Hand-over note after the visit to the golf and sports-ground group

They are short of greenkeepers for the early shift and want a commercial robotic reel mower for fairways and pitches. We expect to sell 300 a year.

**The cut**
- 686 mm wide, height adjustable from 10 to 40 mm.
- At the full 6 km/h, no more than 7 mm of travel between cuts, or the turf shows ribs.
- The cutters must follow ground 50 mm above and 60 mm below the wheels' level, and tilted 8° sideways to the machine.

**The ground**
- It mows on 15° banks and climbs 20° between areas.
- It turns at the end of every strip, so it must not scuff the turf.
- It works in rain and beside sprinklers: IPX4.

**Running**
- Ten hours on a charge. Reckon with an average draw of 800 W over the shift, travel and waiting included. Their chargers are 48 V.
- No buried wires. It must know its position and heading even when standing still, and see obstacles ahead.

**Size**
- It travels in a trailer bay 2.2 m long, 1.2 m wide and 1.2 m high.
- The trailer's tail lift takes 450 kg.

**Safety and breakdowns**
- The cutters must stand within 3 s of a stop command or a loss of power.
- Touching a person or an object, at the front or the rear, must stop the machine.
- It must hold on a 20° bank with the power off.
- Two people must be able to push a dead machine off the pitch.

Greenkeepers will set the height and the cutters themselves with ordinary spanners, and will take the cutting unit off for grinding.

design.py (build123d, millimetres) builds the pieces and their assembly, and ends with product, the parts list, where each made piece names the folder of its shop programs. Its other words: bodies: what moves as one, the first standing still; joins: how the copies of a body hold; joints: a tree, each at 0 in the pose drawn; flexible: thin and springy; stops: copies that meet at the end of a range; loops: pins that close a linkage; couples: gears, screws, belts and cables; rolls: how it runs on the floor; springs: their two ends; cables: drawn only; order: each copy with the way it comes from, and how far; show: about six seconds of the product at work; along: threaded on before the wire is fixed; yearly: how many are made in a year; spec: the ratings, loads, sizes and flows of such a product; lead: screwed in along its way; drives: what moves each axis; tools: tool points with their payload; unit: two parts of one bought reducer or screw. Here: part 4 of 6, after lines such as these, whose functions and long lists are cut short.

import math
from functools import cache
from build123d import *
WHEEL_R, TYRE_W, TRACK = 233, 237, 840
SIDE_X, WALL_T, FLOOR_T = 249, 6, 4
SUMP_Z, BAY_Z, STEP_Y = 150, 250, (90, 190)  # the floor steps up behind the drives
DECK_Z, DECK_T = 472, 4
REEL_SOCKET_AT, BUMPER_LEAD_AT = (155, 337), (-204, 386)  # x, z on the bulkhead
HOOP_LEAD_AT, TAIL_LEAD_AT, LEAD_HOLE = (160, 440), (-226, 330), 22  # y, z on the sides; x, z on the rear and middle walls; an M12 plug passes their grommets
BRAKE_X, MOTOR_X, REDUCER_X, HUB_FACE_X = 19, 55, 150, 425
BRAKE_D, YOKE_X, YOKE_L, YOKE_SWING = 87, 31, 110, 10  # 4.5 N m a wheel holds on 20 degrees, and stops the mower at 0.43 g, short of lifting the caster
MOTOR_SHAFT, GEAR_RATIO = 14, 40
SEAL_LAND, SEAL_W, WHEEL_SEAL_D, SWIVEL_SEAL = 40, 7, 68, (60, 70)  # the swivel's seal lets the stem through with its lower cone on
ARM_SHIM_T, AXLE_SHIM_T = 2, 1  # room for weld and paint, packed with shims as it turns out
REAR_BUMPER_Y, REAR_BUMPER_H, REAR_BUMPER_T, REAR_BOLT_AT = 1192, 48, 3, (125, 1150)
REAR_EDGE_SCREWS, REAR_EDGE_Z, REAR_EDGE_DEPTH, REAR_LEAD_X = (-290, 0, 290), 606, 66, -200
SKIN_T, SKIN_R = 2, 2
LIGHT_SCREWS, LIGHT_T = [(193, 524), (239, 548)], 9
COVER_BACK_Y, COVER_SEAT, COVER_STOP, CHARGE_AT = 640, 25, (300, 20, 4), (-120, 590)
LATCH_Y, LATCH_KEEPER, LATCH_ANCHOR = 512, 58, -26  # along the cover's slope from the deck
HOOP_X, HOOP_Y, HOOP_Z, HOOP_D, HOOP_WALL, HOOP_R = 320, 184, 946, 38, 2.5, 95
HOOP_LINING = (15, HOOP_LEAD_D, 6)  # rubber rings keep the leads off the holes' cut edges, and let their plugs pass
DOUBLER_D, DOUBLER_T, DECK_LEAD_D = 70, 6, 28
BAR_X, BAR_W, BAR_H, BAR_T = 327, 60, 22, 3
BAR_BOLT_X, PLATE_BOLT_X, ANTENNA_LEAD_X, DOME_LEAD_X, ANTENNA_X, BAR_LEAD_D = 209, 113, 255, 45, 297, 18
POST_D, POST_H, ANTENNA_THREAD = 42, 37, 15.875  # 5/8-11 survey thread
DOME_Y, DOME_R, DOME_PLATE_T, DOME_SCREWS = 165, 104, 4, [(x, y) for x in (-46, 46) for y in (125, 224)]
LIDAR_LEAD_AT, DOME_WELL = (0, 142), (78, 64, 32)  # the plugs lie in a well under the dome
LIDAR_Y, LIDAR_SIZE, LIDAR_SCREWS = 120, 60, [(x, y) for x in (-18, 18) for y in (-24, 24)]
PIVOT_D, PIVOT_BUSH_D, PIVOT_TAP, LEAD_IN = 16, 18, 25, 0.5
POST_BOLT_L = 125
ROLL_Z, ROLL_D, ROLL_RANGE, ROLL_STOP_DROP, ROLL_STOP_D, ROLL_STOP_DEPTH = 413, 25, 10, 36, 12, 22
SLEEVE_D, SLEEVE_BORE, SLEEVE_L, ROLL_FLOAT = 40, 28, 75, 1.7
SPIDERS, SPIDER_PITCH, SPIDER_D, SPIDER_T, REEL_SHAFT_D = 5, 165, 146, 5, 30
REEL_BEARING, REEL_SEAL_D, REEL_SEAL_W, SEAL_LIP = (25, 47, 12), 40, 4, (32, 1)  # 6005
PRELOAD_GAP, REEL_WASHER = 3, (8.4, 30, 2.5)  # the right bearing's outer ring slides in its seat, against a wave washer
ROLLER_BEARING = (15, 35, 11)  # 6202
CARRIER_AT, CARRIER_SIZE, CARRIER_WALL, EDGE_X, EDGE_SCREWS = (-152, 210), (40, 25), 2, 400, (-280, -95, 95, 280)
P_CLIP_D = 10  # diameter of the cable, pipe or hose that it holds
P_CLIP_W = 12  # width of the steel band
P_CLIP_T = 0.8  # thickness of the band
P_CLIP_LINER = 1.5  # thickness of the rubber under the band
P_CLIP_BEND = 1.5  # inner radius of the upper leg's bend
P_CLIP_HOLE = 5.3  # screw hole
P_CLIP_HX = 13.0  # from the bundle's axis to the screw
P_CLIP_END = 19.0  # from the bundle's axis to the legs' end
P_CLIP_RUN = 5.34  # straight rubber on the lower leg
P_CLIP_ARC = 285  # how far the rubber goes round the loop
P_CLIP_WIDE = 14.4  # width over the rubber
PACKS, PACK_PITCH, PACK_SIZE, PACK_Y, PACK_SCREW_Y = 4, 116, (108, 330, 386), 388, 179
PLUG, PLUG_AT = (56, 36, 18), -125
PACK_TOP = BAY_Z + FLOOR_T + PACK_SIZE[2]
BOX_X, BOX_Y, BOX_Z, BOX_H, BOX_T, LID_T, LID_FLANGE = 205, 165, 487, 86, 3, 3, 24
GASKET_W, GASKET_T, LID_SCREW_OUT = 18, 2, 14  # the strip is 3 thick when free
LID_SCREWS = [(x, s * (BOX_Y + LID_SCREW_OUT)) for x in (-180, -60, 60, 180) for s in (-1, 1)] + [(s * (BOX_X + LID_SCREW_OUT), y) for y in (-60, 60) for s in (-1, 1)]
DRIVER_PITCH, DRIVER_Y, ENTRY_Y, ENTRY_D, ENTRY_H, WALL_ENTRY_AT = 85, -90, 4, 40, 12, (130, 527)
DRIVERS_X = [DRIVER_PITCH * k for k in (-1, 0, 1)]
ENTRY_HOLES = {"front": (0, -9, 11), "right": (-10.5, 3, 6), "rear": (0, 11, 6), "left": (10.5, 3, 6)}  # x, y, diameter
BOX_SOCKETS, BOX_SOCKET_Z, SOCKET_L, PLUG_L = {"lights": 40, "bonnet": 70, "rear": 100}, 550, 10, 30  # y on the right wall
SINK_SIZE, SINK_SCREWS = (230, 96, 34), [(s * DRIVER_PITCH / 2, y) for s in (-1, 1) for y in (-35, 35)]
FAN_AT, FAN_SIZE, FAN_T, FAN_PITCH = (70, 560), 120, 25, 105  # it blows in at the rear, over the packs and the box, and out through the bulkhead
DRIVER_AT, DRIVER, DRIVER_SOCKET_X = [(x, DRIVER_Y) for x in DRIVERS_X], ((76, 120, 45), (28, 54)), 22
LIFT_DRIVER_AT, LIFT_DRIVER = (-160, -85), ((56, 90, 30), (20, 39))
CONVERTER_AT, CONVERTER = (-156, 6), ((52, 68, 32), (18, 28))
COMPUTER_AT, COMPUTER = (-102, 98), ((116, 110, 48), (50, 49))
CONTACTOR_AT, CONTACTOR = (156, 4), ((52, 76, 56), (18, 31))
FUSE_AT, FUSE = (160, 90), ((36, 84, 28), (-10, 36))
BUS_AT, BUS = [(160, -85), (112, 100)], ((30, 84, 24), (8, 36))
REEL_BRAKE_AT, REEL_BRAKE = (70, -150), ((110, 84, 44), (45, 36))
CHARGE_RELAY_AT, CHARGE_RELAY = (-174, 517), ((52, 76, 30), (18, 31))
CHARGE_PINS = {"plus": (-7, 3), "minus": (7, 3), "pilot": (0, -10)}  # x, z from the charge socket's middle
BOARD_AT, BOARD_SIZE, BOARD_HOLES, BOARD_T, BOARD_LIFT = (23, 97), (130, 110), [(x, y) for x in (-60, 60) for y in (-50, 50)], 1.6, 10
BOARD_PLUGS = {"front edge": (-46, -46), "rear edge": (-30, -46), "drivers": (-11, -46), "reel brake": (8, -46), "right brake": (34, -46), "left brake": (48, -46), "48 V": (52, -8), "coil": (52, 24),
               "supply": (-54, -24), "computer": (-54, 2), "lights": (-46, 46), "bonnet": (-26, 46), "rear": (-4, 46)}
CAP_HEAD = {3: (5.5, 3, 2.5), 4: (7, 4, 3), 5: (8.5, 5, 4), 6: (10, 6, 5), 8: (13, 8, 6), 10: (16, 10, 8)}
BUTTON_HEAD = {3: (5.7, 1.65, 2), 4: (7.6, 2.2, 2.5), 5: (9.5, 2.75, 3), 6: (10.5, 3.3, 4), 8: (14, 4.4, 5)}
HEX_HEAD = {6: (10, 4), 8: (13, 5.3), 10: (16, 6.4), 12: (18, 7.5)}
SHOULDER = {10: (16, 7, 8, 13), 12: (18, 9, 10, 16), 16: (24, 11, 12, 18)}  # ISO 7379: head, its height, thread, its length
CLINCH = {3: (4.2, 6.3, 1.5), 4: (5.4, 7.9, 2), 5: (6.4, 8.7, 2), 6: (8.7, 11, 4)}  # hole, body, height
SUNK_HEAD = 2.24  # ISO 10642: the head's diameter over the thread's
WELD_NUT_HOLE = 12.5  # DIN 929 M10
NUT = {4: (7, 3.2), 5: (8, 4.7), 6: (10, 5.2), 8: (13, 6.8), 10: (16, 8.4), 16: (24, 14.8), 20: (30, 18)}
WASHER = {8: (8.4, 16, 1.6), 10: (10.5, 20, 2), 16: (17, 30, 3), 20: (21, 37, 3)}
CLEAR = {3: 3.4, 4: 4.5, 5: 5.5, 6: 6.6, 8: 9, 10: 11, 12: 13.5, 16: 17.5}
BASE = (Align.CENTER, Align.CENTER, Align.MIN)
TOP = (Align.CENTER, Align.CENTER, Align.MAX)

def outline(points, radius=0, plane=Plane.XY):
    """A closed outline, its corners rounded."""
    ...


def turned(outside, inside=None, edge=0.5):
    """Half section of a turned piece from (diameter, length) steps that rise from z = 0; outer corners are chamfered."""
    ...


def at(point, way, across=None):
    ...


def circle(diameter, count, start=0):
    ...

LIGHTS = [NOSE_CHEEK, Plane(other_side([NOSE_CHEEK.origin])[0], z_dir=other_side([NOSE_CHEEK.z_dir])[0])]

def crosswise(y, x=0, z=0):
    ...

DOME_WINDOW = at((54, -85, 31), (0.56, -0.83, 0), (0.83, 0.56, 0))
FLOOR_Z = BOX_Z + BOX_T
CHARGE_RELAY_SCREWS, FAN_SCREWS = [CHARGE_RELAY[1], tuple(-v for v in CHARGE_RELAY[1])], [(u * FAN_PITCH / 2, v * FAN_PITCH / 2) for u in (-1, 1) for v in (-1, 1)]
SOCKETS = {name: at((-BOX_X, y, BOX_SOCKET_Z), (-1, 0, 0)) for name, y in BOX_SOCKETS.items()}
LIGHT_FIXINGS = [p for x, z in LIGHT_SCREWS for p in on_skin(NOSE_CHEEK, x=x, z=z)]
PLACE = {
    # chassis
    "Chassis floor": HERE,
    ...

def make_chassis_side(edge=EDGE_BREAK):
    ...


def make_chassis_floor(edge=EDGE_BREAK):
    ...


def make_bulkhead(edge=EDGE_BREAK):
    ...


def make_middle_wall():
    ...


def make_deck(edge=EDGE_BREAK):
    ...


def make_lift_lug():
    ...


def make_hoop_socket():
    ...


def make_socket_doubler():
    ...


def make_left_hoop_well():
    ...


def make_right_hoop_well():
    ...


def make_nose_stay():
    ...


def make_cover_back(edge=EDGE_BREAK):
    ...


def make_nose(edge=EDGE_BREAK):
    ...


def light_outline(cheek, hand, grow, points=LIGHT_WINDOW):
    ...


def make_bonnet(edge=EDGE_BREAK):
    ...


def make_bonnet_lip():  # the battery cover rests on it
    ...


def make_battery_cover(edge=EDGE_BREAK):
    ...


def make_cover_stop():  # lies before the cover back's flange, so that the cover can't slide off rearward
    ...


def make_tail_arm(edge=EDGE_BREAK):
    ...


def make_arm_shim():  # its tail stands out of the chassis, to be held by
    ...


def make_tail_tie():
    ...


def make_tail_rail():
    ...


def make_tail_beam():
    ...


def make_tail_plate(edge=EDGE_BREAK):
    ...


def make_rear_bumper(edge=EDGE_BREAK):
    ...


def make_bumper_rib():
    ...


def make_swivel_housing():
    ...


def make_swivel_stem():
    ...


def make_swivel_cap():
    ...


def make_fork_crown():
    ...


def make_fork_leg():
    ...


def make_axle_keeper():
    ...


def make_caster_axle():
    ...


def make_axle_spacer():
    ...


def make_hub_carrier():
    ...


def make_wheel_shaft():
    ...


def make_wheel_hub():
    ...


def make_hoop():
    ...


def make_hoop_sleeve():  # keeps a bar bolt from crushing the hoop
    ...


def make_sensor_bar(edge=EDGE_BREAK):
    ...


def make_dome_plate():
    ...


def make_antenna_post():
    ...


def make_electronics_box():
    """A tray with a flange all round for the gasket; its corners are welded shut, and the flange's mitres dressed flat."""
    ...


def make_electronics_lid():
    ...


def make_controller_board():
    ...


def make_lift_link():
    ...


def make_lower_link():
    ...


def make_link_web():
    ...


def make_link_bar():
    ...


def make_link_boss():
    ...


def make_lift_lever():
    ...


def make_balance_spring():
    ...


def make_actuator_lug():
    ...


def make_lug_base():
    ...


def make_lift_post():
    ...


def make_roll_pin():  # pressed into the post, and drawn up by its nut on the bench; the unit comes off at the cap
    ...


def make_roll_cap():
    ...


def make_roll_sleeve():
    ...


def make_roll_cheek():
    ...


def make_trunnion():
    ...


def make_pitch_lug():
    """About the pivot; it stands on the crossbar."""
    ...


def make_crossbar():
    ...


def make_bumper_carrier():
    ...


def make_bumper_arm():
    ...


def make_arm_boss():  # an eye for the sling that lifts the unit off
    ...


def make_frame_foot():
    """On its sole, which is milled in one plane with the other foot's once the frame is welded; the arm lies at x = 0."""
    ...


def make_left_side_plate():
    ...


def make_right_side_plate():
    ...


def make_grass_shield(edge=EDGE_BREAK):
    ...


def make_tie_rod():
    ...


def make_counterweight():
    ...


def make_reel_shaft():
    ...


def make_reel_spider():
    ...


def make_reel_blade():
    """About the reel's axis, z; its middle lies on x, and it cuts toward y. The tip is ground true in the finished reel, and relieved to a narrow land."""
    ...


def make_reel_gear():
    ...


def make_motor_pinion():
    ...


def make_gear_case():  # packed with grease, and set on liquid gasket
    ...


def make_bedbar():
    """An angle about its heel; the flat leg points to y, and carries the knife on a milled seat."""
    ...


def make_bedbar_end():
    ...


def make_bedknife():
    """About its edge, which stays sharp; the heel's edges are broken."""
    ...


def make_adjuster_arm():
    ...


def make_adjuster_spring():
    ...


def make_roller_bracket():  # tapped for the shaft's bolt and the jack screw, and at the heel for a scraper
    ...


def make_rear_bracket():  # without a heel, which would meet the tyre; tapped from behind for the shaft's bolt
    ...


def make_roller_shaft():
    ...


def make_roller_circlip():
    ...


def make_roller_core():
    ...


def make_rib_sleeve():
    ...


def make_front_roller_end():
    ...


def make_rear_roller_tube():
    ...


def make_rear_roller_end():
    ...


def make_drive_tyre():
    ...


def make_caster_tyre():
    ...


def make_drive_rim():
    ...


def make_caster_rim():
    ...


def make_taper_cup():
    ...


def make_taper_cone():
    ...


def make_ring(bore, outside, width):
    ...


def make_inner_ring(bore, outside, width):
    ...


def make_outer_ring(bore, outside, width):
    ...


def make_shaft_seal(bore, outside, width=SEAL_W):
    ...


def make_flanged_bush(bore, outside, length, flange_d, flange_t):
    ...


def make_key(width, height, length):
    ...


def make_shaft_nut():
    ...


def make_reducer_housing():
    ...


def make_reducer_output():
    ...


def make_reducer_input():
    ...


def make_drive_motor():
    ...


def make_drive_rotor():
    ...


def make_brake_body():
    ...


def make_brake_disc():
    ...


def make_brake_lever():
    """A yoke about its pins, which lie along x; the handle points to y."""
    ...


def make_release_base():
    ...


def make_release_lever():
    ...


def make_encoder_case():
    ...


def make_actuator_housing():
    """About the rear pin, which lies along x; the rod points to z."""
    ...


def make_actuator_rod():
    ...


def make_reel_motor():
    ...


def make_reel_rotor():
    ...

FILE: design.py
@cache
def make_antenna():
    with BuildPart() as antenna:
        with BuildSketch(Plane.XZ):
            with BuildLine():
                Polyline((0, 18), (ANTENNA_THREAD / 2, 18), (ANTENNA_THREAD / 2, 0), (22, 0), (26, 5), (56, 10), (70, 20), (71, 26))
                ThreePointArc((71, 26), (69, 32), (64, 37))
                RadiusArc((64, 37), (0, 57), -113)
                Line((0, 57), (0, 18))
            make_face()
        revolve(axis=Axis.Z)
        with Locations((ANTENNA_LEAD_X - ANTENNA_X, 0, 12)):
            Cylinder(5.5, 14, align=TOP)  # TNC socket
    return antenna.part


def make_dome_base():
    with BuildPart() as base:
        with BuildSketch(Plane.XY.offset(12)):
            RectangleRounded(136, 176, 40)
        with BuildSketch(Plane.XY.offset(50)):
            RectangleRounded(2 * DOME_R - 6, 2 * DOME_R - 6, DOME_R - 8)
        loft()
        with Locations((0, -76, 5)):
            with GridLocations(7, 0, 11, 1):
                Box(3, 20, 9, align=BASE)  # cooling fins
        with Locations(*[(x, y - DOME_Y) for x, y in DOME_SCREWS]):
            Cylinder(8, 16, align=BASE)
            Cylinder(6 / 2, 12, align=BASE, mode=Mode.SUBTRACT)
        with Locations((21, 0, 12)):
            Box(*DOME_WELL, align=BASE, mode=Mode.SUBTRACT)
        with Locations((0, 0, 12 + DOME_WELL[2])):  # plugs of the supply and network, and of the antennas
            with Locations((DOME_LEAD_X, HOOP_Y - DOME_Y + 3)):
                Cylinder(7.5, 22, align=TOP)
            with Locations(*[(DOME_LEAD_X + s * 8, HOOP_Y - DOME_Y - 10) for s in (-1, 1)]):
                Cylinder(4, 12, align=TOP)
        with Locations(crosswise(DOME_WELL[1] / 2, LIDAR_LEAD_AT[0], 28)):
            Cylinder(7.5, 26, align=BASE)  # the lidar's plug
        with Locations(DOME_WINDOW):
            Box(28, 26, 14, align=TOP)
            Box(24, 22, 4, mode=Mode.SUBTRACT)
    return base.part


def make_dome_window():
    with BuildPart() as window:
        Box(24, 22, 2, align=TOP)
    return window.part


def make_dome_radome():
    with BuildPart() as radome:
        with BuildSketch(Plane.XZ):
            with BuildLine():
                Polyline((0, 55), (0, 0), (DOME_R, 0), (DOME_R, 8))
                EllipticalCenterArc((0, 8), DOME_R, 47, arc_size=90)
            make_face()
        revolve(axis=Axis.Z)
    return radome.part


def make_lidar_body():
    with BuildPart() as body:
        with BuildSketch():
            RectangleRounded(LIDAR_SIZE, LIDAR_SIZE, 6)
        extrude(amount=-38)
        with Locations((-LIDAR_SIZE / 2, 0, -27), (LIDAR_SIZE / 2, 0, -27)):
            with GridLocations(0, 8, 1, 6):
                Box(12, 4, 24, mode=Mode.SUBTRACT)
        with Locations((0, 0, -38)):
            Cylinder(25, 8, align=TOP)
        with Locations(*LIDAR_SCREWS):
            Hole(4 / 2, 8)
    return body.part


def make_lidar_window():
    with BuildPart() as window:
        Sphere(20, arc_size2=0, align=None)
        Cylinder(20, 5, align=BASE)
    return window.part


def light(hand):
    cheek, screws = LIGHTS[hand < 0], LIGHT_FIXINGS[hand < 0::2]
    back = cheek.offset(-SKIN_T)
    with BuildPart() as lamp:
        extrude(light_outline(cheek, hand, 0), -SKIN_T)
        extrude(light_outline(back, hand, 3), -LIGHT_T)
        a, b = (back.to_local_coords(screw.position) for screw in screws)
        u = (b - a).normalized() * 8
        extrude(outline([tuple(p + Vector(-u.Y, u.X) * k)[:2] for p, k in ((a - u, -1), (b + u, -1), (b + u, 1), (a - u, 1))], 6, back), -LIGHT_T)
        with Locations(*screws):
            Hole(CLEAR[4] / 2, SKIN_T + LIGHT_T + 1)
    return lamp.part


def make_left_light():
    return light(1)


def make_right_light():
    return light(-1)


def make_front_edge():
    with BuildPart() as edge:
        with BuildSketch(Plane.YZ):
            with BuildLine():
                Polyline((-52, 2), (-22, -8), (0, -13), (0, 14), (-22, 17), (-52, 23))
                ThreePointArc((-52, 23), (-62, 13), (-52, 2))
            make_face()
        extrude(amount=EDGE_X, both=True)
        with Locations(at((BUMPER_LEAD_AT[0], 0, 0), (0, 1, 0))):
            Cylinder(12 / 2, CARRIER_SIZE[0] + SOCKET_L, align=BASE)  # M12 socket
        with Locations(*[at((x, 0, 0), (0, 1, 0)) for x in EDGE_SCREWS]):
            Hole(5 / 2, 12)
    return edge.part


def make_rear_edge():
    with BuildPart() as edge:
        extrude(outline([(0, -14), (REAR_EDGE_DEPTH, -22), (REAR_EDGE_DEPTH, -6), (0, 14)], 3, Plane.YZ), 300, both=True)
        with Locations(at((REAR_LEAD_X, 0, 0), (0, -1, 0))):
            Cylinder(12 / 2, REAR_BUMPER_T + SOCKET_L, align=BASE)  # M12 socket
        with Locations(*[at((x, 0, 0), (0, -1, 0)) for x in REAR_EDGE_SCREWS]):
            Hole(5 / 2, 9)
    return edge.part


@cache
def make_battery_pack():
    (width, length, height), seat = PACK_SIZE, DECK_Z - BAY_Z - FLOOR_T
    with BuildPart() as pack:
        with BuildSketch():
            RectangleRounded(width, length, 6)
        extrude(amount=height)
        with BuildSketch(Plane.XY.offset(seat)):  # a rib at each end stands on the deck, and brings the thumb screws up to the top
            RectangleRounded(24, 2 * PACK_SCREW_Y + 20, 6)
        extrude(amount=height - seat)
        with Locations((0, -PACK_SCREW_Y), (0, PACK_SCREW_Y)):
            Hole(CLEAR[6] / 2)
        with BuildSketch(Plane.YZ):
            with Locations((0, height)):
                RectangleRounded(150, 64, 14)
                RectangleRounded(126, 46, 6, mode=Mode.SUBTRACT)
        extrude(amount=10, both=True)
        with Locations((0, PLUG_AT, height)):
            Box(*PLUG, align=BASE)  # keyed plug
    return pack.part


@cache
def make_module(size, pitch, fins=0, studs=0):
    """A cased unit on a foot with two screw holes."""
    width, length, height = size
    with BuildPart() as unit:
        Box(width, length, 4, align=BASE)
        Box(width, length - 24, height, align=BASE)
        with Locations(pitch, (-pitch[0], -pitch[1])):
            Hole(CLEAR[4] / 2)
        with Locations((0, 0, height)):
            if fins:
                with GridLocations(8, 0, fins, 1):
                    Box(4, length / 3, 12, mode=Mode.SUBTRACT)
            if studs:
                with GridLocations(0, length / 2 - 6, 1, studs):
                    Cylinder(4, 10, align=BASE)
    return unit.part


@cache
def make_motor_driver():
    _, length, height = DRIVER[0]
    with BuildPart() as driver:
        add(make_module(*DRIVER, studs=2))
        with Locations((0, length / 2 - 18, height)):
            Box(36, 12, 14, align=BASE)  # the motor's plug
        with Locations((0, 0, height)):
            with GridLocations(DRIVER_SOCKET_X, 0, 3, 1):
                Box(12, 10, 8, align=BASE)  # keyed plugs: the encoder's, between two for CAN and torque-off
    return driver.part


def make_heat_sink():
    length, width, height = SINK_SIZE
    with BuildPart() as sink:
        Box(length, width, 9, align=TOP)
        with GridLocations((length - 2) / 22, 0, 23, 1):
            Box(2, width, height, align=TOP)
        with Locations(*SINK_SCREWS):
            Hole(4 / 2, 8)
    return sink.part


def make_lid_gasket():
    x, y = (2 * (half + LID_SCREW_OUT) for half in (BOX_X, BOX_Y))
    with BuildPart() as gasket:
        with BuildSketch():
            Rectangle(x + GASKET_W, y + GASKET_W)
            Rectangle(x - GASKET_W, y - GASKET_W, mode=Mode.SUBTRACT)
        extrude(amount=GASKET_T)
        with Locations(*LID_SCREWS):
            Hole(CLEAR[4] / 2)
    return gasket.part


@cache
def make_gland(*holes):
    with BuildPart() as gland:
        extrude(hexagon(46), -ENTRY_H)
        Cylinder(ENTRY_D / 2, ENTRY_H, align=BASE)
        for x, y, d in holes:
            with Locations((x, y)):
                Hole(d / 2)
    return gland.part


@cache
def make_box_socket():
    with BuildPart() as socket:
        Cylinder(12 / 2, 12, align=TOP)
        extrude(hexagon(17), 4)
        Cylinder(12 / 2, 4 + SOCKET_L, align=BASE)
    return socket.part


@cache
def make_cable_plug():
    with BuildPart() as plug:
        revolve(turned([(15, 12), (12, PLUG_L - 12)], [(12, SOCKET_L - 2), (0, PLUG_L - SOCKET_L + 2)]), Axis.Z)
    return plug.part


def make_fan_frame():
    with BuildPart() as frame:
        with BuildSketch():
            RectangleRounded(FAN_SIZE, FAN_SIZE, 6)
            Circle(FAN_SIZE / 2 - 2, mode=Mode.SUBTRACT)
        extrude(amount=FAN_T)
        with BuildSketch(Plane.XY.offset(FAN_T)):  # guard, and the motor's seat
            with GridLocations(0, 9, 1, 13):
                Rectangle(FAN_SIZE - 2, 2)
            Circle(20)
        extrude(amount=-2)
        with Locations((0, 0, FAN_T)):
            Cylinder(4, FAN_T - 4, align=TOP)
            with Locations((0, 0, 4 - FAN_T)):
                Cylinder(10, 2, align=BASE)
        with Locations(*FAN_SCREWS):
            Hole(4 / 2, 10)
    return frame.part


def make_fan_rotor():
    with BuildPart() as rotor:
        with Locations((0, 0, 6.1)):
            Cylinder(20, FAN_T - 8.2, align=BASE)
        with Locations((0, 0, 14)):
            with PolarLocations(37, 7):
                Box(37, 22, 1.5, rotation=(35, 0, 0))
        Hole(4.05)
    return rotor.part


def make_stop_button():
    with BuildPart() as body:
        revolve(turned([(20, 34), (22, 13), (29.5, 8), (18, 4)], edge=0.3), Axis.Z)
    return body.part


def make_stop_head():
    with BuildPart() as head:
        revolve(outline([(0, 0), (11, 0), (11, 4), (16, 7), (16, 12), (12, 15), (0, 16)], plane=Plane.XZ), Axis.Z)
    return head.part


def make_power_button():
    with BuildPart() as body:
        revolve(turned([(20, 14), (22, 16), (34, 3)], edge=0.8), Axis.Z)
    return body.part


@cache
def make_panel_nut(thread, flats, height):
    with BuildPart() as nut:
        with BuildSketch():
            RegularPolygon(flats / 2, 6, major_radius=False)
        extrude(amount=height)
        Hole(thread / 2)
    return nut.part


def make_reel_socket():
    with BuildPart() as socket:
        Cylinder(12.5, 18, align=TOP)
        add(make_panel_nut(10, 34, 6))
        Cylinder(16, 24, align=BASE)
        with Locations((0, 0, 10)):
            with PolarLocations(16, 24):
                Box(1.6, 1.6, 14, align=BASE, mode=Mode.SUBTRACT)  # knurl
        with Locations((0, 0, 24)):
            Hole(12, 12)
    return socket.part


def make_p_clip_band():
    r, b = P_CLIP_D / 2 + P_CLIP_LINER + P_CLIP_T / 2, P_CLIP_BEND + P_CLIP_T / 2  # to the middle of the band: the loop, the upper leg's bend
    zl, zu = r + P_CLIP_T / 2, 1.5 * P_CLIP_T + 0.2
    fall = math.asin((zl - zu - b) / (r + b))
    xb = (r + b) * math.cos(fall)
    deg = math.degrees(fall)
    with BuildPart() as band:
        with BuildLine(Plane.XZ) as path:
            Line((P_CLIP_END, P_CLIP_T / 2), (0, P_CLIP_T / 2))
            CenterArc((0, zl), r, -90, -270 - deg)
            CenterArc((xb, zu + b), b, 180 - deg, 90 + deg)
            Line((xb, zu), (P_CLIP_END, zu))
        with BuildSketch(Plane(origin=(P_CLIP_END, 0, P_CLIP_T / 2), x_dir=(0, 1, 0), z_dir=(-1, 0, 0))):
            Rectangle(P_CLIP_W, P_CLIP_T)
        sweep(path=path.line)
        with Locations((P_CLIP_HX, 0)):
            Cylinder(P_CLIP_HOLE / 2, 10, mode=Mode.SUBTRACT)
        fillet(band.edges().filter_by(Axis.Z).group_by(Axis.X)[-1], 0.4 * P_CLIP_W)  # the legs' rounded ends
    return band.part


def make_p_clip_liner():
    r = P_CLIP_D / 2 + P_CLIP_LINER  # the band's inside
    zl = r + P_CLIP_T
    with BuildPart() as liner:
        with BuildSketch(Plane.YZ) as channel:  # a channel that grips the band's edges
            with Locations((0, (P_CLIP_T + P_CLIP_LINER - 0.8) / 2)):
                Rectangle(P_CLIP_WIDE, P_CLIP_T + P_CLIP_LINER + 0.8)
            with Locations((0, P_CLIP_T / 2)):
                Rectangle(P_CLIP_W + 0.1, P_CLIP_T + 0.1, mode=Mode.SUBTRACT)
            with Locations((0, -0.5)):
                Rectangle(P_CLIP_W - 4, 1.2, mode=Mode.SUBTRACT)
        extrude(amount=P_CLIP_RUN)
        revolve(channel.sketch, axis=Axis((0, 0, zl), (0, 1, 0)), revolution_arc=P_CLIP_ARC)
        split(bisect_by=Plane.XY)  # the screw presses the lips flat on the face below
    return liner.part


def make_reel_plug():
    with BuildPart() as plug:
        Cylinder(14, 30, align=BASE)
        Cylinder(12, 10, align=TOP)
        with Locations(at((0, 0, 17), (0.6, -0.8, 0))):
            Cylinder(11, 48, align=BASE)
    return plug.part


def make_charge_socket():
    with BuildPart() as socket:
        revolve(turned([(32, 24), (44, 16)], edge=1), Axis.Z)
    return socket.part


@cache
def make_grommet(hole, wall):
    with BuildPart() as grommet:
        revolve(turned([(hole + 3, 2), (hole, wall), (hole + 6, 2)], [(hole - 6, wall + 4)], 0.6), Axis.Z)
    return grommet.part


@cache
def make_snap_grommet(hole, wall, lip=1.2):
    with BuildPart() as grommet:
        revolve(turned([(hole + 1.4, lip), (hole, wall), (hole + 4, 1.5)], [(hole - 4, lip + wall + 1.5)], 0.4), Axis.Z)
    return grommet.part


@cache
def make_rubber_mount():
    with BuildPart() as mount:
        Cylinder(12.5, BOX_Z - DECK_Z, align=BASE)
        Cylinder(6 / 2, 10, align=TOP)
        with Locations((0, 0, BOX_Z - DECK_Z)):
            Hole(6 / 2, 7)
    return mount.part


@cache
def make_rubber_buffer():
    with BuildPart() as buffer:
        Cylinder(15, 12, align=BASE)
        Cylinder(8 / 2, 10, align=TOP)
    return buffer.part


@cache
def make_latch_anchor():
    with BuildPart() as anchor:
        Box(26, 30, 3, align=BASE)
        with Locations((-10.5, 0, 0), (10.5, 0, 0)):
            Box(4, 16, 22, align=BASE)
        with Locations((0, 0, 15)):
            Cylinder(2.5, 25, rotation=(0, 90, 0))
        with Locations((0, -10), (0, 10)):
            Hole(CLEAR[4] / 2)
    return anchor.part


@cache
def make_latch_strap():
    """About its pin, stretched by 10 so that its ball lies behind the keeper."""
    reach = LATCH_KEEPER - LATCH_ANCHOR
    with BuildPart() as strap:
        Cylinder(8, 16.6, rotation=(0, 90, 0))
        with Locations((0, (reach + 34) / 2)):
            Cylinder(6, reach + 34, rotation=(90, 0, 0))
        with Locations((0, reach + 11)):
            Cylinder(9, 14, rotation=(90, 0, 0))
        with BuildSketch():
            SlotArc(ThreePointArc((-26, reach + 30), (0, reach + 37), (26, reach + 30)), 12)
        extrude(amount=6.5, both=True)
        Cylinder(2.55, 17, rotation=(0, 90, 0), mode=Mode.SUBTRACT)
    return strap.part


@cache
def make_latch_keeper():
    with BuildPart() as keeper:
        Box(44, 16, 3, align=BASE)
        Box(22, 8, 24, align=BASE)
        with Locations((0, 0, 9)):
            Box(12, 10, 20, align=BASE, mode=Mode.SUBTRACT)
        with Locations((-16.5, 0), (16.5, 0)):
            Hole(CLEAR[4] / 2)
    return keeper.part


def make_grease_nipple():
    with BuildPart() as nipple:
        revolve(turned([(6, 5.5), (8, 3), (4.5, 3), (6.5, 4)]), Axis.Z)
    return nipple.part


# Standard fasteners; a screw's origin is under its head

def hexagon(flats, z=0):
    with BuildSketch(Plane.XY.offset(z)) as sketch:
        RegularPolygon(flats / 2, 6, major_radius=False)
    return sketch.sketch


@cache
def make_cap_screw(d, length):
    head, height, key = CAP_HEAD[d]
    with BuildPart() as screw:
        Cylinder(head / 2, height, align=BASE)
        chamfer(screw.edges().sort_by(Axis.Z)[-1], d / 10)
        Cylinder(d / 2, length, align=TOP)
        extrude(hexagon(key, height), -0.55 * height, mode=Mode.SUBTRACT)
    return screw.part


@cache
def make_button_screw(d, length):
    head, height, key = BUTTON_HEAD[d]
    with BuildPart() as screw:
        revolve(outline([(0, -length), (d / 2, -length), (d / 2, 0), (head / 2, 0), (head / 2, 0.15 * height), (0.42 * head, 0.6 * height), (0.25 * head, height), (0, height)], plane=Plane.XZ), Axis.Z)
        extrude(hexagon(key, height), -0.6 * height, mode=Mode.SUBTRACT)
    return screw.part


@cache
def make_hex_bolt(d, length):
    flats, height = HEX_HEAD[d]
    with BuildPart() as bolt:
        extrude(hexagon(flats), height)
        Cylinder(d / 2, length, align=TOP)
    return bolt.part


@cache
def make_sunk_screw(d, length):
    head = SUNK_HEAD * d / 2
    with BuildPart() as screw:
        revolve(outline([(0, -length), (d / 2, -length), (d / 2, d / 2 - head), (head, 0), (0, 0)], plane=Plane.XZ), Axis.Z)
        extrude(hexagon(BUTTON_HEAD[d][2]), -0.4 * d, mode=Mode.SUBTRACT)
    return screw.part


@cache
def make_carriage_bolt(length):
    with BuildPart() as bolt:
        with BuildSketch(Plane.XZ):
            with BuildLine():
                Polyline((0, 4.5), (0, -length), (4, -length), (4, 0), (10, 0))
                RadiusArc((10, 0), (0, 4.5), -13.4)
            make_face()
        revolve(axis=Axis.Z)
        Box(8.05, 8.05, 5, align=TOP)
    return bolt.part


def make_eye_bolt():
    """About its eye, which lies along y."""
    with BuildPart() as bolt:
        Cylinder(10 / 2, 50, align=BASE)
        Cylinder(9, 12, rotation=(90, 0, 0))
        Cylinder(5, 12, rotation=(90, 0, 0), mode=Mode.SUBTRACT)
    return bolt.part


@cache
def make_flange_nut():
    with BuildPart() as nut:
        revolve(outline([(0, 0), (13, 0), (13, 1.8), (8, 4), (0, 4)], plane=Plane.XZ), Axis.Z)
        extrude(hexagon(18), 12)
        Hole(12 / 2)
    return nut.part


@cache
def make_set_screw(d, length, point=0):
    with BuildPart() as screw:
        Cylinder(d / 2, length, align=TOP)
        if point:
            chamfer(screw.edges().sort_by(Axis.Z)[0], point)
        extrude(hexagon(d / 2), -0.4 * length, mode=Mode.SUBTRACT)
    return screw.part


@cache
def make_shoulder_screw(d, shoulder):
    head, height, size, length = SHOULDER[d]
    with BuildPart() as screw:
        Cylinder(head / 2, height, align=BASE)
        chamfer(screw.edges().sort_by(Axis.Z)[-1], 0.8)
        Cylinder(d / 2 - 0.02, shoulder, align=TOP)
        Cylinder(size / 2, shoulder + length, align=TOP)
        extrude(hexagon(d / 2, height), -0.4 * d, mode=Mode.SUBTRACT)
    return screw.part


@cache
def make_thumb_screw(length, head):
    with BuildPart() as screw:
        Cylinder(6 / 2, length, align=TOP)
        Cylinder(6, 10, align=BASE)
        with Locations((0, 0, 10)):
            Cylinder(head / 2, 5, align=BASE)
    return screw.part


@cache
def make_nut(d, locking=True):
    flats, height = NUT[d]
    with BuildPart() as nut:
        extrude(hexagon(flats), height)
        if locking:
            Cylinder(0.46 * flats, height + (1.8 if d == 4 else 0.3 * d), align=BASE)
        Hole(d / 2)
    return nut.part


@cache
def make_clinch_nut(d):
    shank, body, height = CLINCH[d]
    with BuildPart() as nut:
        Cylinder(body / 2, height, align=BASE)
        Cylinder(shank / 2, 0.9, align=TOP)
        Hole(d / 2)
    return nut.part


@cache
def make_weld_nut():
    with BuildPart() as nut:
        extrude(hexagon(17), 8)
        Cylinder(WELD_NUT_HOLE / 2 - 0.1, 1.1, align=TOP)
        Hole(10 / 2)
    return nut.part


def make_wave_washer(bore, outside, thickness, height):
    """Three waves, as far as they are pressed flat."""
    wave = lambda d: Edge.make_spline([Vector(*p, (height - thickness) * math.cos(math.pi * k / 8) ** 2) for k, p in enumerate(circle(d, 24))], periodic=True)
    with BuildPart() as washer:
        add(Solid.extrude(Face.make_surface_from_curves(wave(bore), wave(outside)), (0, 0, thickness)))
    return washer.part


@cache
def make_pin(d, length):
    with BuildPart() as pin:
        Cylinder(d / 2, length, align=BASE)
        chamfer(pin.edges().filter_by(GeomType.CIRCLE), 0.6)
    return pin.part


@cache
def make_standoff():
    with BuildPart() as standoff:
        extrude(hexagon(5.5), BOARD_LIFT)
        Cylinder(3 / 2, 6, align=TOP)
        with Locations((0, 0, BOARD_LIFT)):
            Hole(3 / 2, 7)
    return standoff.part


@cache
def make_axle_shim():
    with BuildPart() as shim:
        with BuildSketch():
            RectangleRounded(35, 35, 4)
            SlotCenterPoint((0, -15), (0, 0), 13, mode=Mode.SUBTRACT)
        extrude(amount=AXLE_SHIM_T)
    return shim.part


def copies(name, piece):
    return [place * piece for place in PLACE[name]]


if __name__ == "__main__":
    assembly = Compound(children=[
        *copies("Chassis floor", make_chassis_floor()),  # Chassis floor
        *copies("Chassis side", make_chassis_side()),  # Chassis side
        *copies("Bulkhead", make_bulkhead()),  # Bulkhead
        *copies("Middle wall", make_middle_wall()),  # Middle wall
        *copies("Deck", make_deck()),  # Deck
        *copies("Deck nut", make_clinch_nut(6)),  # Deck nut
        *copies("Lift lug", make_lift_lug()),  # Lift lug
        *copies("Hoop socket", make_hoop_socket()),  # Hoop socket
        *copies("Socket doubler", make_socket_doubler()),  # Socket doubler
        *copies("Left hoop well", make_left_hoop_well()),  # Left hoop well
        *copies("Right hoop well", make_right_hoop_well()),  # Right hoop well
        *copies("Nose stay", make_nose_stay()),  # Nose stay
        *copies("Cover back", make_cover_back()),  # Cover back
        *copies("Release base", make_release_base()),  # Release base
        *copies("Release lever", make_release_lever()),  # Release lever
        *copies("Release nut", make_panel_nut(12, 17, 4)),  # Release nut
        *copies("Earth screw", make_button_screw(6, 16)),  # Earth screw
        *copies("Earth nut", make_nut(6)),  # Earth nut
        *copies("Reducer housing", make_reducer_housing()),  # Reducer housing
        *copies("Reducer output", make_reducer_output()),  # Reducer output
        *copies("Reducer input", make_reducer_input()),  # Reducer input
        *copies("Drive motor", make_drive_motor()),  # Drive motor
        *copies("Drive rotor", make_drive_rotor()),  # Drive rotor
        *copies("Brake body", make_brake_body()),  # Brake body
        *copies("Brake disc", make_brake_disc()),  # Brake disc
        *copies("Brake lever", make_brake_lever()),  # Brake lever
        *copies("Encoder case", make_encoder_case()),  # Encoder case
        *copies("Encoder ring", make_ring(MOTOR_SHAFT, 31, 10)),  # Encoder ring
        *copies("Motor screw", make_cap_screw(6, 20)),  # Motor screw
        *copies("Brake screw", make_cap_screw(4, 45)),  # Brake screw
        *copies("Encoder screw", make_cap_screw(3, 8)),  # Encoder screw
        *copies("Hub carrier", make_hub_carrier()),  # Hub carrier
        *copies("Carrier screw", make_cap_screw(10, 30)),  # Carrier screw
        *copies("Wheel bearing cup", make_taper_cup()),  # Wheel bearing cup
        *copies("Wheel bearing cone", make_taper_cone()),  # Wheel bearing cone
        *copies("Wheel seal", make_shaft_seal(SEAL_LAND, WHEEL_SEAL_D)),  # Wheel seal
        *copies("Wheel shaft", make_wheel_shaft()),  # Wheel shaft
        *copies("Shaft nut", make_shaft_nut()),  # Shaft nut
        *copies("Wheel hub", make_wheel_hub()),  # Wheel hub
        *copies("Hub washer", make_ring(13, 44, 4)),  # Hub washer
        *copies("Hub bolt", make_hex_bolt(12, 25)),  # Hub bolt
        *copies("Drive rim", make_drive_rim()),  # Drive rim
        *copies("Drive tyre", make_drive_tyre()),  # Drive tyre
        *copies("Wheel bolt", make_hex_bolt(12, 20)),  # Wheel bolt
        *copies("Tail beam", make_tail_beam()),  # Tail beam
        *copies("Beam nut", make_weld_nut()),  # Beam nut
        *copies("Swivel housing", make_swivel_housing()),  # Swivel housing
        *copies("Tail arm", make_tail_arm()),  # Tail arm
        *copies("Tail rail", make_tail_rail()),  # Tail rail
        *copies("Tail tie", make_tail_tie()),  # Tail tie
        *copies("Tie bolt", make_hex_bolt(10, 25)),  # Tie bolt
        *copies("Arm shim", make_arm_shim()),  # Arm shim
        *copies("Arm bolt", make_hex_bolt(8, 16)),  # Arm bolt
        *copies("Tail plate", make_tail_plate()),  # Tail plate
        *copies("Tail bolt", make_hex_bolt(10, 20)),  # Tail bolt
        *copies("Slope screw", make_hex_bolt(8, 16)),  # Slope screw
        *copies("Rear bumper", make_rear_bumper()),  # Rear bumper
        *copies("Bumper rib", make_bumper_rib()),  # Bumper rib
        *copies("Rear bumper screw", make_cap_screw(8, 20)),  # Rear bumper screw
        *copies("Rear bumper nut", make_nut(8)),  # Rear bumper nut
        *copies("Rear safety edge", make_rear_edge()),  # Rear safety edge
        *copies("Rear edge screw", make_button_screw(5, 10)),  # Rear edge screw
        *copies("Swivel bearing cup", make_taper_cup()),  # Swivel bearing cup
        *copies("Swivel bearing cone", make_taper_cone()),  # Swivel bearing cone
        *copies("Swivel seal", make_shaft_seal(*SWIVEL_SEAL)),  # Swivel seal
        *copies("Fork crown", make_fork_crown()),  # Fork crown
        *copies("Fork leg", make_fork_leg()),  # Fork leg
        *copies("Swivel stem", make_swivel_stem()),  # Swivel stem

        *copies("Stem washer", make_ring(*WASHER[20])),  # Stem washer
        *copies("Stem nut", make_nut(20)),  # Stem nut
        *copies("Swivel cap", make_swivel_cap()),  # Swivel cap
        *copies("Caster rim", make_caster_rim()),  # Caster rim
        *copies("Caster tyre", make_caster_tyre()),  # Caster tyre
        *copies("Caster bearing inner ring", make_inner_ring(*(25, 52, 15))),  # Caster bearing inner ring
        *copies("Caster bearing outer ring", make_outer_ring(*(25, 52, 15))),  # Caster bearing outer ring
        *copies("Caster axle", make_caster_axle()),  # Caster axle
        *copies("Axle spacer", make_axle_spacer()),  # Axle spacer
        *copies("Axle shim", make_axle_shim()),  # Axle shim
        *copies("Axle keeper", make_axle_keeper()),  # Axle keeper
        *copies("Axle bolt", make_hex_bolt(12, 35)),  # Axle bolt
        *copies("Keeper bolt", make_hex_bolt(10, 14)),  # Keeper bolt
        *copies("Actuator housing", make_actuator_housing()),  # Actuator housing
        *copies("Actuator rod", make_actuator_rod()),  # Actuator rod
        *copies("Lug base", make_lug_base()),  # Lug base
        *copies("Actuator lug", make_actuator_lug()),  # Actuator lug
        *copies("Lug bolt", make_hex_bolt(10, 30)),  # Lug bolt
        *copies("Lug nut", make_nut(10)),  # Lug nut
        *copies("Actuator pin", make_shoulder_screw(10, 30)),  # Actuator pin
        *copies("Actuator nut", make_nut(8)),  # Actuator nut
        *copies("Link bar", make_link_bar()),  # Link bar
        *copies("Lift lever", make_lift_lever()),  # Lift lever
        *copies("Lower link", make_lower_link()),  # Lower link
        *copies("Lift link", make_lift_link()),  # Lift link
        *copies("Link web", make_link_web()),  # Link web
        *copies("Link boss", make_link_boss()),  # Link boss
        *copies("Balance eye", make_eye_bolt()),  # Balance eye
        *copies("Balance lock nut", make_nut(10, False)),  # Balance lock nut
        *copies("Balance nut", make_nut(10)),  # Balance nut
        *copies("Balance spring", make_balance_spring()),  # Balance spring
        *copies("Pivot bush", make_flanged_bush(PIVOT_D, PIVOT_BUSH_D, 11, 24, 1)),  # Pivot bush
        *copies("Pivot washer", make_ring(*WASHER[16])),  # Pivot washer
        *copies("Pivot screw", make_shoulder_screw(16, 15)),  # Pivot screw
        *copies("Post shim", make_ring(PIVOT_D + 0.1, 22, 1)),  # Post shim
        *copies("Post bolt", make_shoulder_screw(16, POST_BOLT_L)),  # Post bolt
        *copies("Post washer", make_ring(13, 37, 3)),  # Post washer
        *copies("Post nut", make_flange_nut()),  # Post nut
        *copies("Lift post", make_lift_post()),  # Lift post
        *copies("Rubber buffer", make_rubber_buffer()),  # Rubber buffer
        *copies("Roll stop", make_pin(ROLL_STOP_D + 0.015, 35)),  # Roll stop
        *copies("Roll pin", make_roll_pin()),  # Roll pin
        *copies("Roll washer", make_ring(*WASHER[16])),  # Roll washer
        *copies("Roll nut", make_nut(16)),  # Roll nut
        *copies("Roll cap", make_roll_cap()),  # Roll cap
        *copies("Roll cap screw", make_sunk_screw(8, 20)),  # Roll cap screw
        *copies("Crossbar", make_crossbar()),  # Crossbar
        *copies("Roll cheek", make_roll_cheek()),  # Roll cheek
        *copies("Roll sleeve", make_roll_sleeve()),  # Roll sleeve
        *copies("Trunnion", make_trunnion()),  # Trunnion
        *copies("Pitch lug", make_pitch_lug()),  # Pitch lug
        *copies("Pitch bush", make_flanged_bush(PIVOT_D, PIVOT_BUSH_D, 11, 24, 1)),  # Pitch bush
        *copies("Pitch screw", make_shoulder_screw(16, 12)),  # Pitch screw
        *copies("Bumper arm", make_bumper_arm()),  # Bumper arm
        *copies("Frame foot", make_frame_foot()),  # Frame foot
        *copies("Arm boss", make_arm_boss()),  # Arm boss
        *copies("Bumper carrier", make_bumper_carrier()),  # Bumper carrier
        *copies("Roll bush", make_flanged_bush(ROLL_D, SLEEVE_BORE, 21.5, 35, 1.5)),  # Roll bush
        *copies("Grease nipple", make_grease_nipple()),  # Grease nipple
        *copies("Front safety edge", make_front_edge()),  # Front safety edge
        *copies("Front edge screw", make_cap_screw(5, 10)),  # Front edge screw
        *copies("Edge plug", make_cable_plug()),  # Edge plug
        *copies("Left side plate", make_left_side_plate()),  # Left side plate
        *copies("Right side plate", make_right_side_plate()),  # Right side plate
        *copies("Frame bolt", make_cap_screw(8, 30)),  # Frame bolt
        *copies("Frame dowel", make_pin(6, 24)),  # Frame dowel
        *copies("Grass shield", make_grass_shield()),  # Grass shield
        *copies("Shield screw", make_cap_screw(5, 30)),  # Shield screw
        *copies("Shield nut", make_nut(5)),  # Shield nut
        *copies("Tie rod", make_tie_rod()),  # Tie rod
        *copies("Tie rod screw", make_cap_screw(6, 30)),  # Tie rod screw
        *copies("Reel shaft", make_reel_shaft()),  # Reel shaft
        *copies("Reel spider", make_reel_spider()),  # Reel spider
        *copies("Reel blade", make_reel_blade()),  # Reel blade
        *copies("Reel bearing inner ring", make_inner_ring(*REEL_BEARING)),  # Reel bearing inner ring
        *copies("Reel bearing outer ring", make_outer_ring(*REEL_BEARING)),  # Reel bearing outer ring
        *copies("Reel seal", make_shaft_seal(REEL_SHAFT_D, REEL_SEAL_D, REEL_SEAL_W)),  # Reel seal
        *copies("Reel key", make_key(6, 6, 14)),  # Reel key
        *copies("Reel gear", make_reel_gear()),  # Reel gear
        *copies("Preload washer", make_wave_washer(40.5, 46.5, 0.5, PRELOAD_GAP + 0.2)),  # Preload washer
        *copies("Reel washer", make_ring(*REEL_WASHER)),  # Reel washer
        *copies("Reel bolt", make_hex_bolt(8, 16)),  # Reel bolt
        *copies("Gear case", make_gear_case()),  # Gear case
        *copies("Case dowel", make_pin(6, 20)),  # Case dowel
        *copies("Case screw", make_cap_screw(6, 40)),  # Case screw
        *copies("Reel motor", make_reel_motor()),  # Reel motor
        *copies("Reel rotor", make_reel_rotor()),  # Reel rotor
        *copies("Motor pinion", make_motor_pinion()),  # Motor pinion
        *copies("Pinion screw", make_set_screw(5, 8)),  # Pinion screw
        *copies("Reel motor screw", make_cap_screw(8, 60)),  # Reel motor screw
        *copies("Counterweight", make_counterweight()),  # Counterweight
        *copies("Weight screw", make_cap_screw(8, 80)),  # Weight screw
        *copies("Bedbar", make_bedbar()),  # Bedbar
        *copies("Bedbar end", make_bedbar_end()),  # Bedbar end
        *copies("Adjuster arm", make_adjuster_arm()),  # Adjuster arm
        *copies("Bedknife", make_bedknife()),  # Bedknife
        *copies("Knife screw", make_sunk_screw(6, 16)),  # Knife screw
        *copies("Bedbar bush", make_flanged_bush(PIVOT_D, PIVOT_BUSH_D, 17, 24, 1)),  # Bedbar bush
        *copies("Bedbar washer", make_ring(*WASHER[16])),  # Bedbar washer
        *copies("Bedbar screw", make_shoulder_screw(16, 25)),  # Bedbar screw
        *copies("Adjuster bolt", make_hex_bolt(10, 140)),  # Adjuster bolt
        *copies("Adjuster lock nut", make_nut(10, False)),  # Adjuster lock nut
        *copies("Spring washer", make_ring(*WASHER[10])),  # Spring washer
        *copies("Adjuster spring", make_adjuster_spring()),  # Adjuster spring
        *copies("Adjuster nut", make_nut(10)),  # Adjuster nut
        *copies("Lead clip band", make_p_clip_band()),  # Lead clip band
        *copies("Lead clip liner", make_p_clip_liner()),  # Lead clip liner
        *copies("Lead clip screw", make_button_screw(5, 10)),  # Lead clip screw
        *copies("Roller shaft", make_roller_shaft()),  # Roller shaft
        *copies("Roller core", make_roller_core()),  # Roller core
        *copies("Rib sleeve", make_rib_sleeve()),  # Rib sleeve
        *copies("Front roller end", make_front_roller_end()),  # Front roller end
        *copies("Rear roller tube", make_rear_roller_tube()),  # Rear roller tube
        *copies("Rear roller end", make_rear_roller_end()),  # Rear roller end
        *copies("Roller bearing inner ring", make_inner_ring(*ROLLER_BEARING)),  # Roller bearing inner ring
        *copies("Roller bearing outer ring", make_outer_ring(*ROLLER_BEARING)),  # Roller bearing outer ring
        *copies("Roller circlip", make_roller_circlip()),  # Roller circlip
        *copies("Roller bracket", make_roller_bracket()),  # Roller bracket
        *copies("Rear bracket", make_rear_bracket()),  # Rear bracket
        *copies("Shaft bolt", make_hex_bolt(6, 12)),  # Shaft bolt
        *copies("Foot bolt", make_hex_bolt(6, 12)),  # Foot bolt
        *copies("Clamp bolt", make_carriage_bolt(35)),  # Clamp bolt
        *copies("Clamp washer", make_ring(*WASHER[8])),  # Clamp washer
        *copies("Clamp nut", make_nut(8)),  # Clamp nut
        *copies("Jack screw", make_thumb_screw(90, 30)),  # Jack screw
        *copies("Jack nut", make_nut(6)),  # Jack nut
        *copies("Hoop", make_hoop()),  # Hoop
        *copies("Hoop sleeve", make_hoop_sleeve()),  # Hoop sleeve
        *copies("Hoop lining", make_ring(*HOOP_LINING)),  # Hoop lining
        *copies("Hoop screw", make_set_screw(6, 8, 2.25)),  # Hoop screw
        *copies("Sensor bar", make_sensor_bar()),  # Sensor bar
        *copies("Bar grommet", make_snap_grommet(BAR_LEAD_D, BAR_T)),  # Bar grommet
        *copies("Antenna post", make_antenna_post()),  # Antenna post
        *copies("Post screw", make_button_screw(8, 16)),  # Post screw
        *copies("Antenna", make_antenna()),  # Antenna
        *copies("Dome plate", make_dome_plate()),  # Dome plate
        *copies("Dome grommet", make_snap_grommet(BAR_LEAD_D, DOME_PLATE_T, 2.8)),  # Dome grommet
        *copies("Bar bolt", make_button_screw(8, 55)),  # Bar bolt
        *copies("Bar nut", make_nut(8)),  # Bar nut
        *copies("Lidar body", make_lidar_body()),  # Lidar body
        *copies("Lidar window", make_lidar_window()),  # Lidar window
        *copies("Lidar screw", make_button_screw(4, 10)),  # Lidar screw
        *copies("Dome base", make_dome_base()),  # Dome base
        *copies("Dome radome", make_dome_radome()),  # Dome radome
        *copies("Dome window", make_dome_window()),  # Dome window
        *copies("Dome screw", make_cap_screw(6, 12)),  # Dome screw
        *copies("Battery pack", make_battery_pack()),  # Battery pack
        *copies("Pack screw", make_thumb_screw(180, 24)),  # Pack screw
        *copies("Rubber mount", make_rubber_mount()),  # Rubber mount
        *copies("Electronics box", make_electronics_box()),  # Electronics box
        *copies("Unit nut", make_clinch_nut(4)),  # Unit nut
        *copies("Lid nut", make_clinch_nut(4)),  # Lid nut
        *copies("Standoff nut", make_clinch_nut(3)),  # Standoff nut
        *copies("Mount screw", make_button_screw(6, 8)),  # Mount screw
        *copies("Floor gland", make_gland(*ENTRY_HOLES.values())),  # Floor gland
        *copies("Wall gland", make_gland((-7, 0, 10), (7, 0, 10))),  # Wall gland
        *copies("Gland nut", make_panel_nut(ENTRY_D, 46, 5)),  # Gland nut
        *copies("Box socket", make_box_socket()),  # Box socket
        *copies("Box socket nut", make_panel_nut(12, 17, 4)),  # Box socket nut
        *copies("Box plug", make_cable_plug()),  # Box plug
        *copies("Heat sink", make_heat_sink()),  # Heat sink
        *copies("Sink screw", make_cap_screw(4, 10)),  # Sink screw
        *copies("Motor driver", make_motor_driver()),  # Motor driver
        *copies("Lift driver", make_module(*LIFT_DRIVER, fins=6, studs=2)),  # Lift driver
        *copies("Converter", make_module(*CONVERTER, fins=5, studs=2)),  # Converter
        *copies("Computer", make_module(*COMPUTER, fins=13)),  # Computer
        *copies("Contactor", make_module(*CONTACTOR, studs=2)),  # Contactor
        *copies("Main fuse", make_module(*FUSE, studs=2)),  # Main fuse
        *copies("Bus bar", make_module(*BUS, studs=2)),  # Bus bar
        *copies("Unit screw", make_cap_screw(4, 10)),  # Unit screw
        *copies("Board standoff", make_standoff()),  # Board standoff
        *copies("Controller board", make_controller_board()),  # Controller board
        *copies("Board screw", make_cap_screw(3, 6)),  # Board screw
        *copies("Lid gasket", make_lid_gasket()),  # Lid gasket
        *copies("Electronics lid", make_electronics_lid()),  # Electronics lid
        *copies("Lid screw", make_button_screw(4, 12)),  # Lid screw
        *copies("Reel brake", make_module(*REEL_BRAKE, fins=12)),  # Reel brake
        *copies("Reel brake screw", make_cap_screw(4, 10)),  # Reel brake screw
        *copies("Reel socket", make_reel_socket()),  # Reel socket
        *copies("Reel plug", make_reel_plug()),  # Reel plug
        *copies("Reel socket nut", make_panel_nut(25, 30, 5)),  # Reel socket nut
        *copies("Charge socket", make_charge_socket()),  # Charge socket
        *copies("Charge socket nut", make_panel_nut(32, 38, 5)),  # Charge socket nut
        *copies("Charge relay", make_module(*CHARGE_RELAY, studs=2)),  # Charge relay
        *copies("Relay screw", make_button_screw(4, 12)),  # Relay screw
        *copies("Relay nut", make_nut(4)),  # Relay nut
        *copies("Fan frame", make_fan_frame()),  # Fan frame
        *copies("Fan rotor", make_fan_rotor()),  # Fan rotor
        *copies("Fan screw", make_button_screw(4, 10)),  # Fan screw
        *copies("Deck grommet", make_grommet(DECK_LEAD_D, DECK_T + DOUBLER_T)),  # Deck grommet
        *copies("Lead grommet", make_grommet(LEAD_HOLE, WALL_T)),  # Lead grommet
        *copies("Wall grommet", make_grommet(LEAD_HOLE, WALL_T)),  # Wall grommet
        *copies("Rear grommet", make_grommet(LEAD_HOLE, FLOOR_T)),  # Rear grommet
        *copies("Nose", make_nose()),  # Nose
        *copies("Nose screw", make_button_screw(4, 8)),  # Nose screw
        *copies("Left light", make_left_light()),  # Left light
        *copies("Right light", make_right_light()),  # Right light
        *copies("Light screw", make_button_screw(4, 16)),  # Light screw
        *copies("Light nut", make_nut(4, False)),  # Light nut
        *copies("Nose nut", make_clinch_nut(5)),  # Nose nut
        *copies("Bonnet", make_bonnet()),  # Bonnet
        *copies("Bonnet lip", make_bonnet_lip()),  # Bonnet lip
        *copies("Bonnet screw", make_button_screw(5, 10)),  # Bonnet screw
        *copies("Bonnet side screw", make_button_screw(4, 8)),  # Bonnet side screw
        *copies("Stop button", make_stop_button()),  # Stop button
        *copies("Stop button head", make_stop_head()),  # Stop button head
        *copies("Power button", make_power_button()),  # Power button
        *copies("Button nut", make_panel_nut(22, 26, 5)),  # Button nut
        *copies("Battery cover", make_battery_cover()),  # Battery cover
        *copies("Cover stop", make_cover_stop()),  # Cover stop
        *copies("Keeper nut", make_clinch_nut(4)),  # Keeper nut
        *copies("Latch keeper", make_latch_keeper()),  # Latch keeper
        *copies("Keeper screw", make_button_screw(4, 10)),  # Keeper screw
        *copies("Latch anchor", make_latch_anchor()),  # Latch anchor
        *copies("Latch strap", make_latch_strap()),  # Latch strap
        *copies("Anchor screw", make_button_screw(4, 8)),  # Anchor screw
    ])


def thread(d, start, end, male=False, pitch=None):
    pitch = pitch or {3: 0.5, 4: 0.7, 5: 0.8, 6: 1, 8: 1.25, 10: 1.5, 12: 1.75}[d]
    return {"male": male, "d": d, "pitch": pitch, "from": list(start), "to": list(end)}


def shoulder_thread(d, shoulder):
    *_, size, length = SHOULDER[d]
    return thread(size, (0, 0, -shoulder), (0, 0, -shoulder - length), True)


def tapped(d, points, z, depth, pitch=None):
    return [thread(d, (*p, z), (*p, z + depth), pitch=pitch) for p in points]


def every(*names):
    """Copies by name: "Pin" is all of them, "Pin-2" that one."""
    return [copy for name in names for copy in ([f"{name}-{k + 1}" for k in range(len(PLACE[name]))] if name in PLACE else [name])]


def numbered(name, *numbers):
    return [f"{name}-{k}" for k in numbers]


def place_of(copy):
    name, number = copy.rsplit("-", 1)
    return PLACE[name][int(number) - 1]


def xyz(point):
    return [round(v, 3) + 0 for v in (point.position if isinstance(point, Location) else point)]


def on_side(hand, *names):
    return [copy for copy in every(*names) if place_of(copy).position.X * hand > 0]


def joined(how, name, *others):
    """Each copy of name with each of the others."""
    return [[a, b, how] for a in every(name) for b in every(*others)]


def paired(how, name, other, *numbers):
    """The copies of name in turn with those of other, or with those that the numbers give."""
    return [[a, b, how] for a, b in zip(every(name), numbered(other, *numbers) or every(other))]


def hinge(name, on, place, axis=(1, 0, 0), moves=None, **more):
    return {"name": name, "type": "hinge", "on": on, "moves": moves or name, "at": xyz(place), "axis": xyz(axis), **more}


def slide(name, on, moves, place, axis, travel, **more):
    return {**hinge(name, on, place, axis, moves, range=travel, **more), "type": "slide"}


def put(way, travel, *names):
    """One step: the copies come together from that side."""
    return [{"put": every(*names), "from": xyz(way), "travel": travel}]


def each(way, travel, *names):
    return [step for copy in every(*names) for step in put(way, travel, copy)]


def drive_in(travel, *names, sign=1):
    """Screws, nuts and bushes go in along their own axes; those of one kind that come the same way share a step."""
    steps = {}
    for copy in every(*names):
        steps.setdefault((copy.rsplit("-", 1)[0], *xyz(place_of(copy).z_axis.direction * sign)), []).append(copy)
    return [step for (_, *way), group in steps.items() for step in put(way, travel, *group)]


def start(*names):
    return [{"put": every(*names)}]


def group(name, *steps):
    return [{"group": name, "steps": sum(steps, [])}]


def routed(name, *moves):
    return [{"put": [name], "path": [xyz(move) for move in moves]}]


def from_inside(travel, inward, rise, *names):
    """Nuts inside a tub come down from above, across to their wall, and then go on along their own axes."""
    return [step for copy in every(*names) for place in [place_of(copy)] for step in routed(copy, place.z_axis.direction * travel, (-math.copysign(inward, place.position.X), 0, 0), (0, 0, rise))]


def lead(d, colour, *corners):
    """A cable along straight runs, with bends of over three diameters; a name among the corners says which body carries those that follow."""
    body, points = "frame", []
    for corner in corners:
        if isinstance(corner, str):
            body = corner
        else:
            points.append((body, Vector(*xyz(corner))))
    ways = [(b - a).normalized() for (_, a), (_, b) in zip(points, points[1:])]
    stops = [(*points[0], ways[0])]
    for (body, point), before, after in zip(points[1:], ways, ways[1:]):
        reach = 3.2 * d * math.tan(math.radians(before.get_angle(after)) / 2)
        stops += [(body, point - before * reach, before), (body, point + after * reach, after)]
    stops.append((*points[-1], ways[-1]))
    return {"d": d, "finish": f"{colour} rubber", "through": [[b, xyz(p), xyz(w)] for k, (b, p, w) in enumerate(stops) if k == 0 or (p - stops[k - 1][1]).length > 1]}


def stud(copy, unit, side):
    """Where a cable lug sits on a unit's rear or front stud."""
    _, length, height = unit[0]
    return place_of(copy) * Pos(0, side * (length / 4 - 3), height + 6)


def charge_pin(name, reach):
    """The way out of a terminal on the back of the charge socket."""
    x, z = CHARGE_PINS[name]
    return [(CHARGE_AT[0] + x, place_of("Charge socket-1").position.Y - out, CHARGE_AT[1] + z) for out in (0, reach)]


def plug(name, z=526):
    """The way down into a socket of the controller board."""
    x, y, _ = Vector(BOARD_AT) + BOARD_PLUGS[name]
    return [(x, y, z), (x, y, FLOOR_Z + BOARD_LIFT + BOARD_T)]


def gland(number, hole, top, bottom):
    """The way down through a hole of a floor gland."""
    x, y, _ = ENTRY_HOLES[hole]
    return [(DRIVERS_X[number - 1] + x, ENTRY_Y + y, z) for z in (top, bottom)]


def on_driver(number, side, z):
    """The way down into one of the three signal plugs on a motor driver."""
    return [(DRIVERS_X[number - 1] + side * DRIVER_SOCKET_X, DRIVER_Y, h) for h in (z, FLOOR_Z + DRIVER[0][2] + 8)]


def from_driver(number, bottom):
    """A motor's lead, from its driver down through the gland behind it."""
    z = FLOOR_Z + DRIVER[0][2] + 7
    return [(DRIVERS_X[number - 1], DRIVER_Y + DRIVER[0][1] / 2 - 12, z), *gland(number, "front", z, bottom)]


def to_brake(hand):
    """The way down into the back of a wheel brake."""
    return [(hand * (BRAKE_X + MOTOR_X) / 2, y, z) for y, z in ((64, 280), (64, WHEEL_R), (BRAKE_D / 2, WHEEL_R))]


def into_box(name, reach=17):
    """The way into a plug on the box's right wall."""
    return [SOCKETS[name] * Pos(0, 0, 6 + PLUG_L + out) for out in (reach, 0)]


def in_box(name, *corners):
    """From a socket in the box's right wall to the controller board."""
    return [SOCKETS[name] * Pos(0, 0, -12), *corners, *plug(name, BOX_SOCKET_Z)]


POLES = (("red", 1), ("black", -1))
PLUG_Y, PLUG_Z = PACK_Y + PLUG_AT, PACK_TOP + PLUG[2] / 2
LEFT, RIGHT, FRONT, REAR, UP, DOWN = (1, 0, 0), (-1, 0, 0), (0, -1, 0), (0, 1, 0), (0, 0, 1), (0, 0, -1)
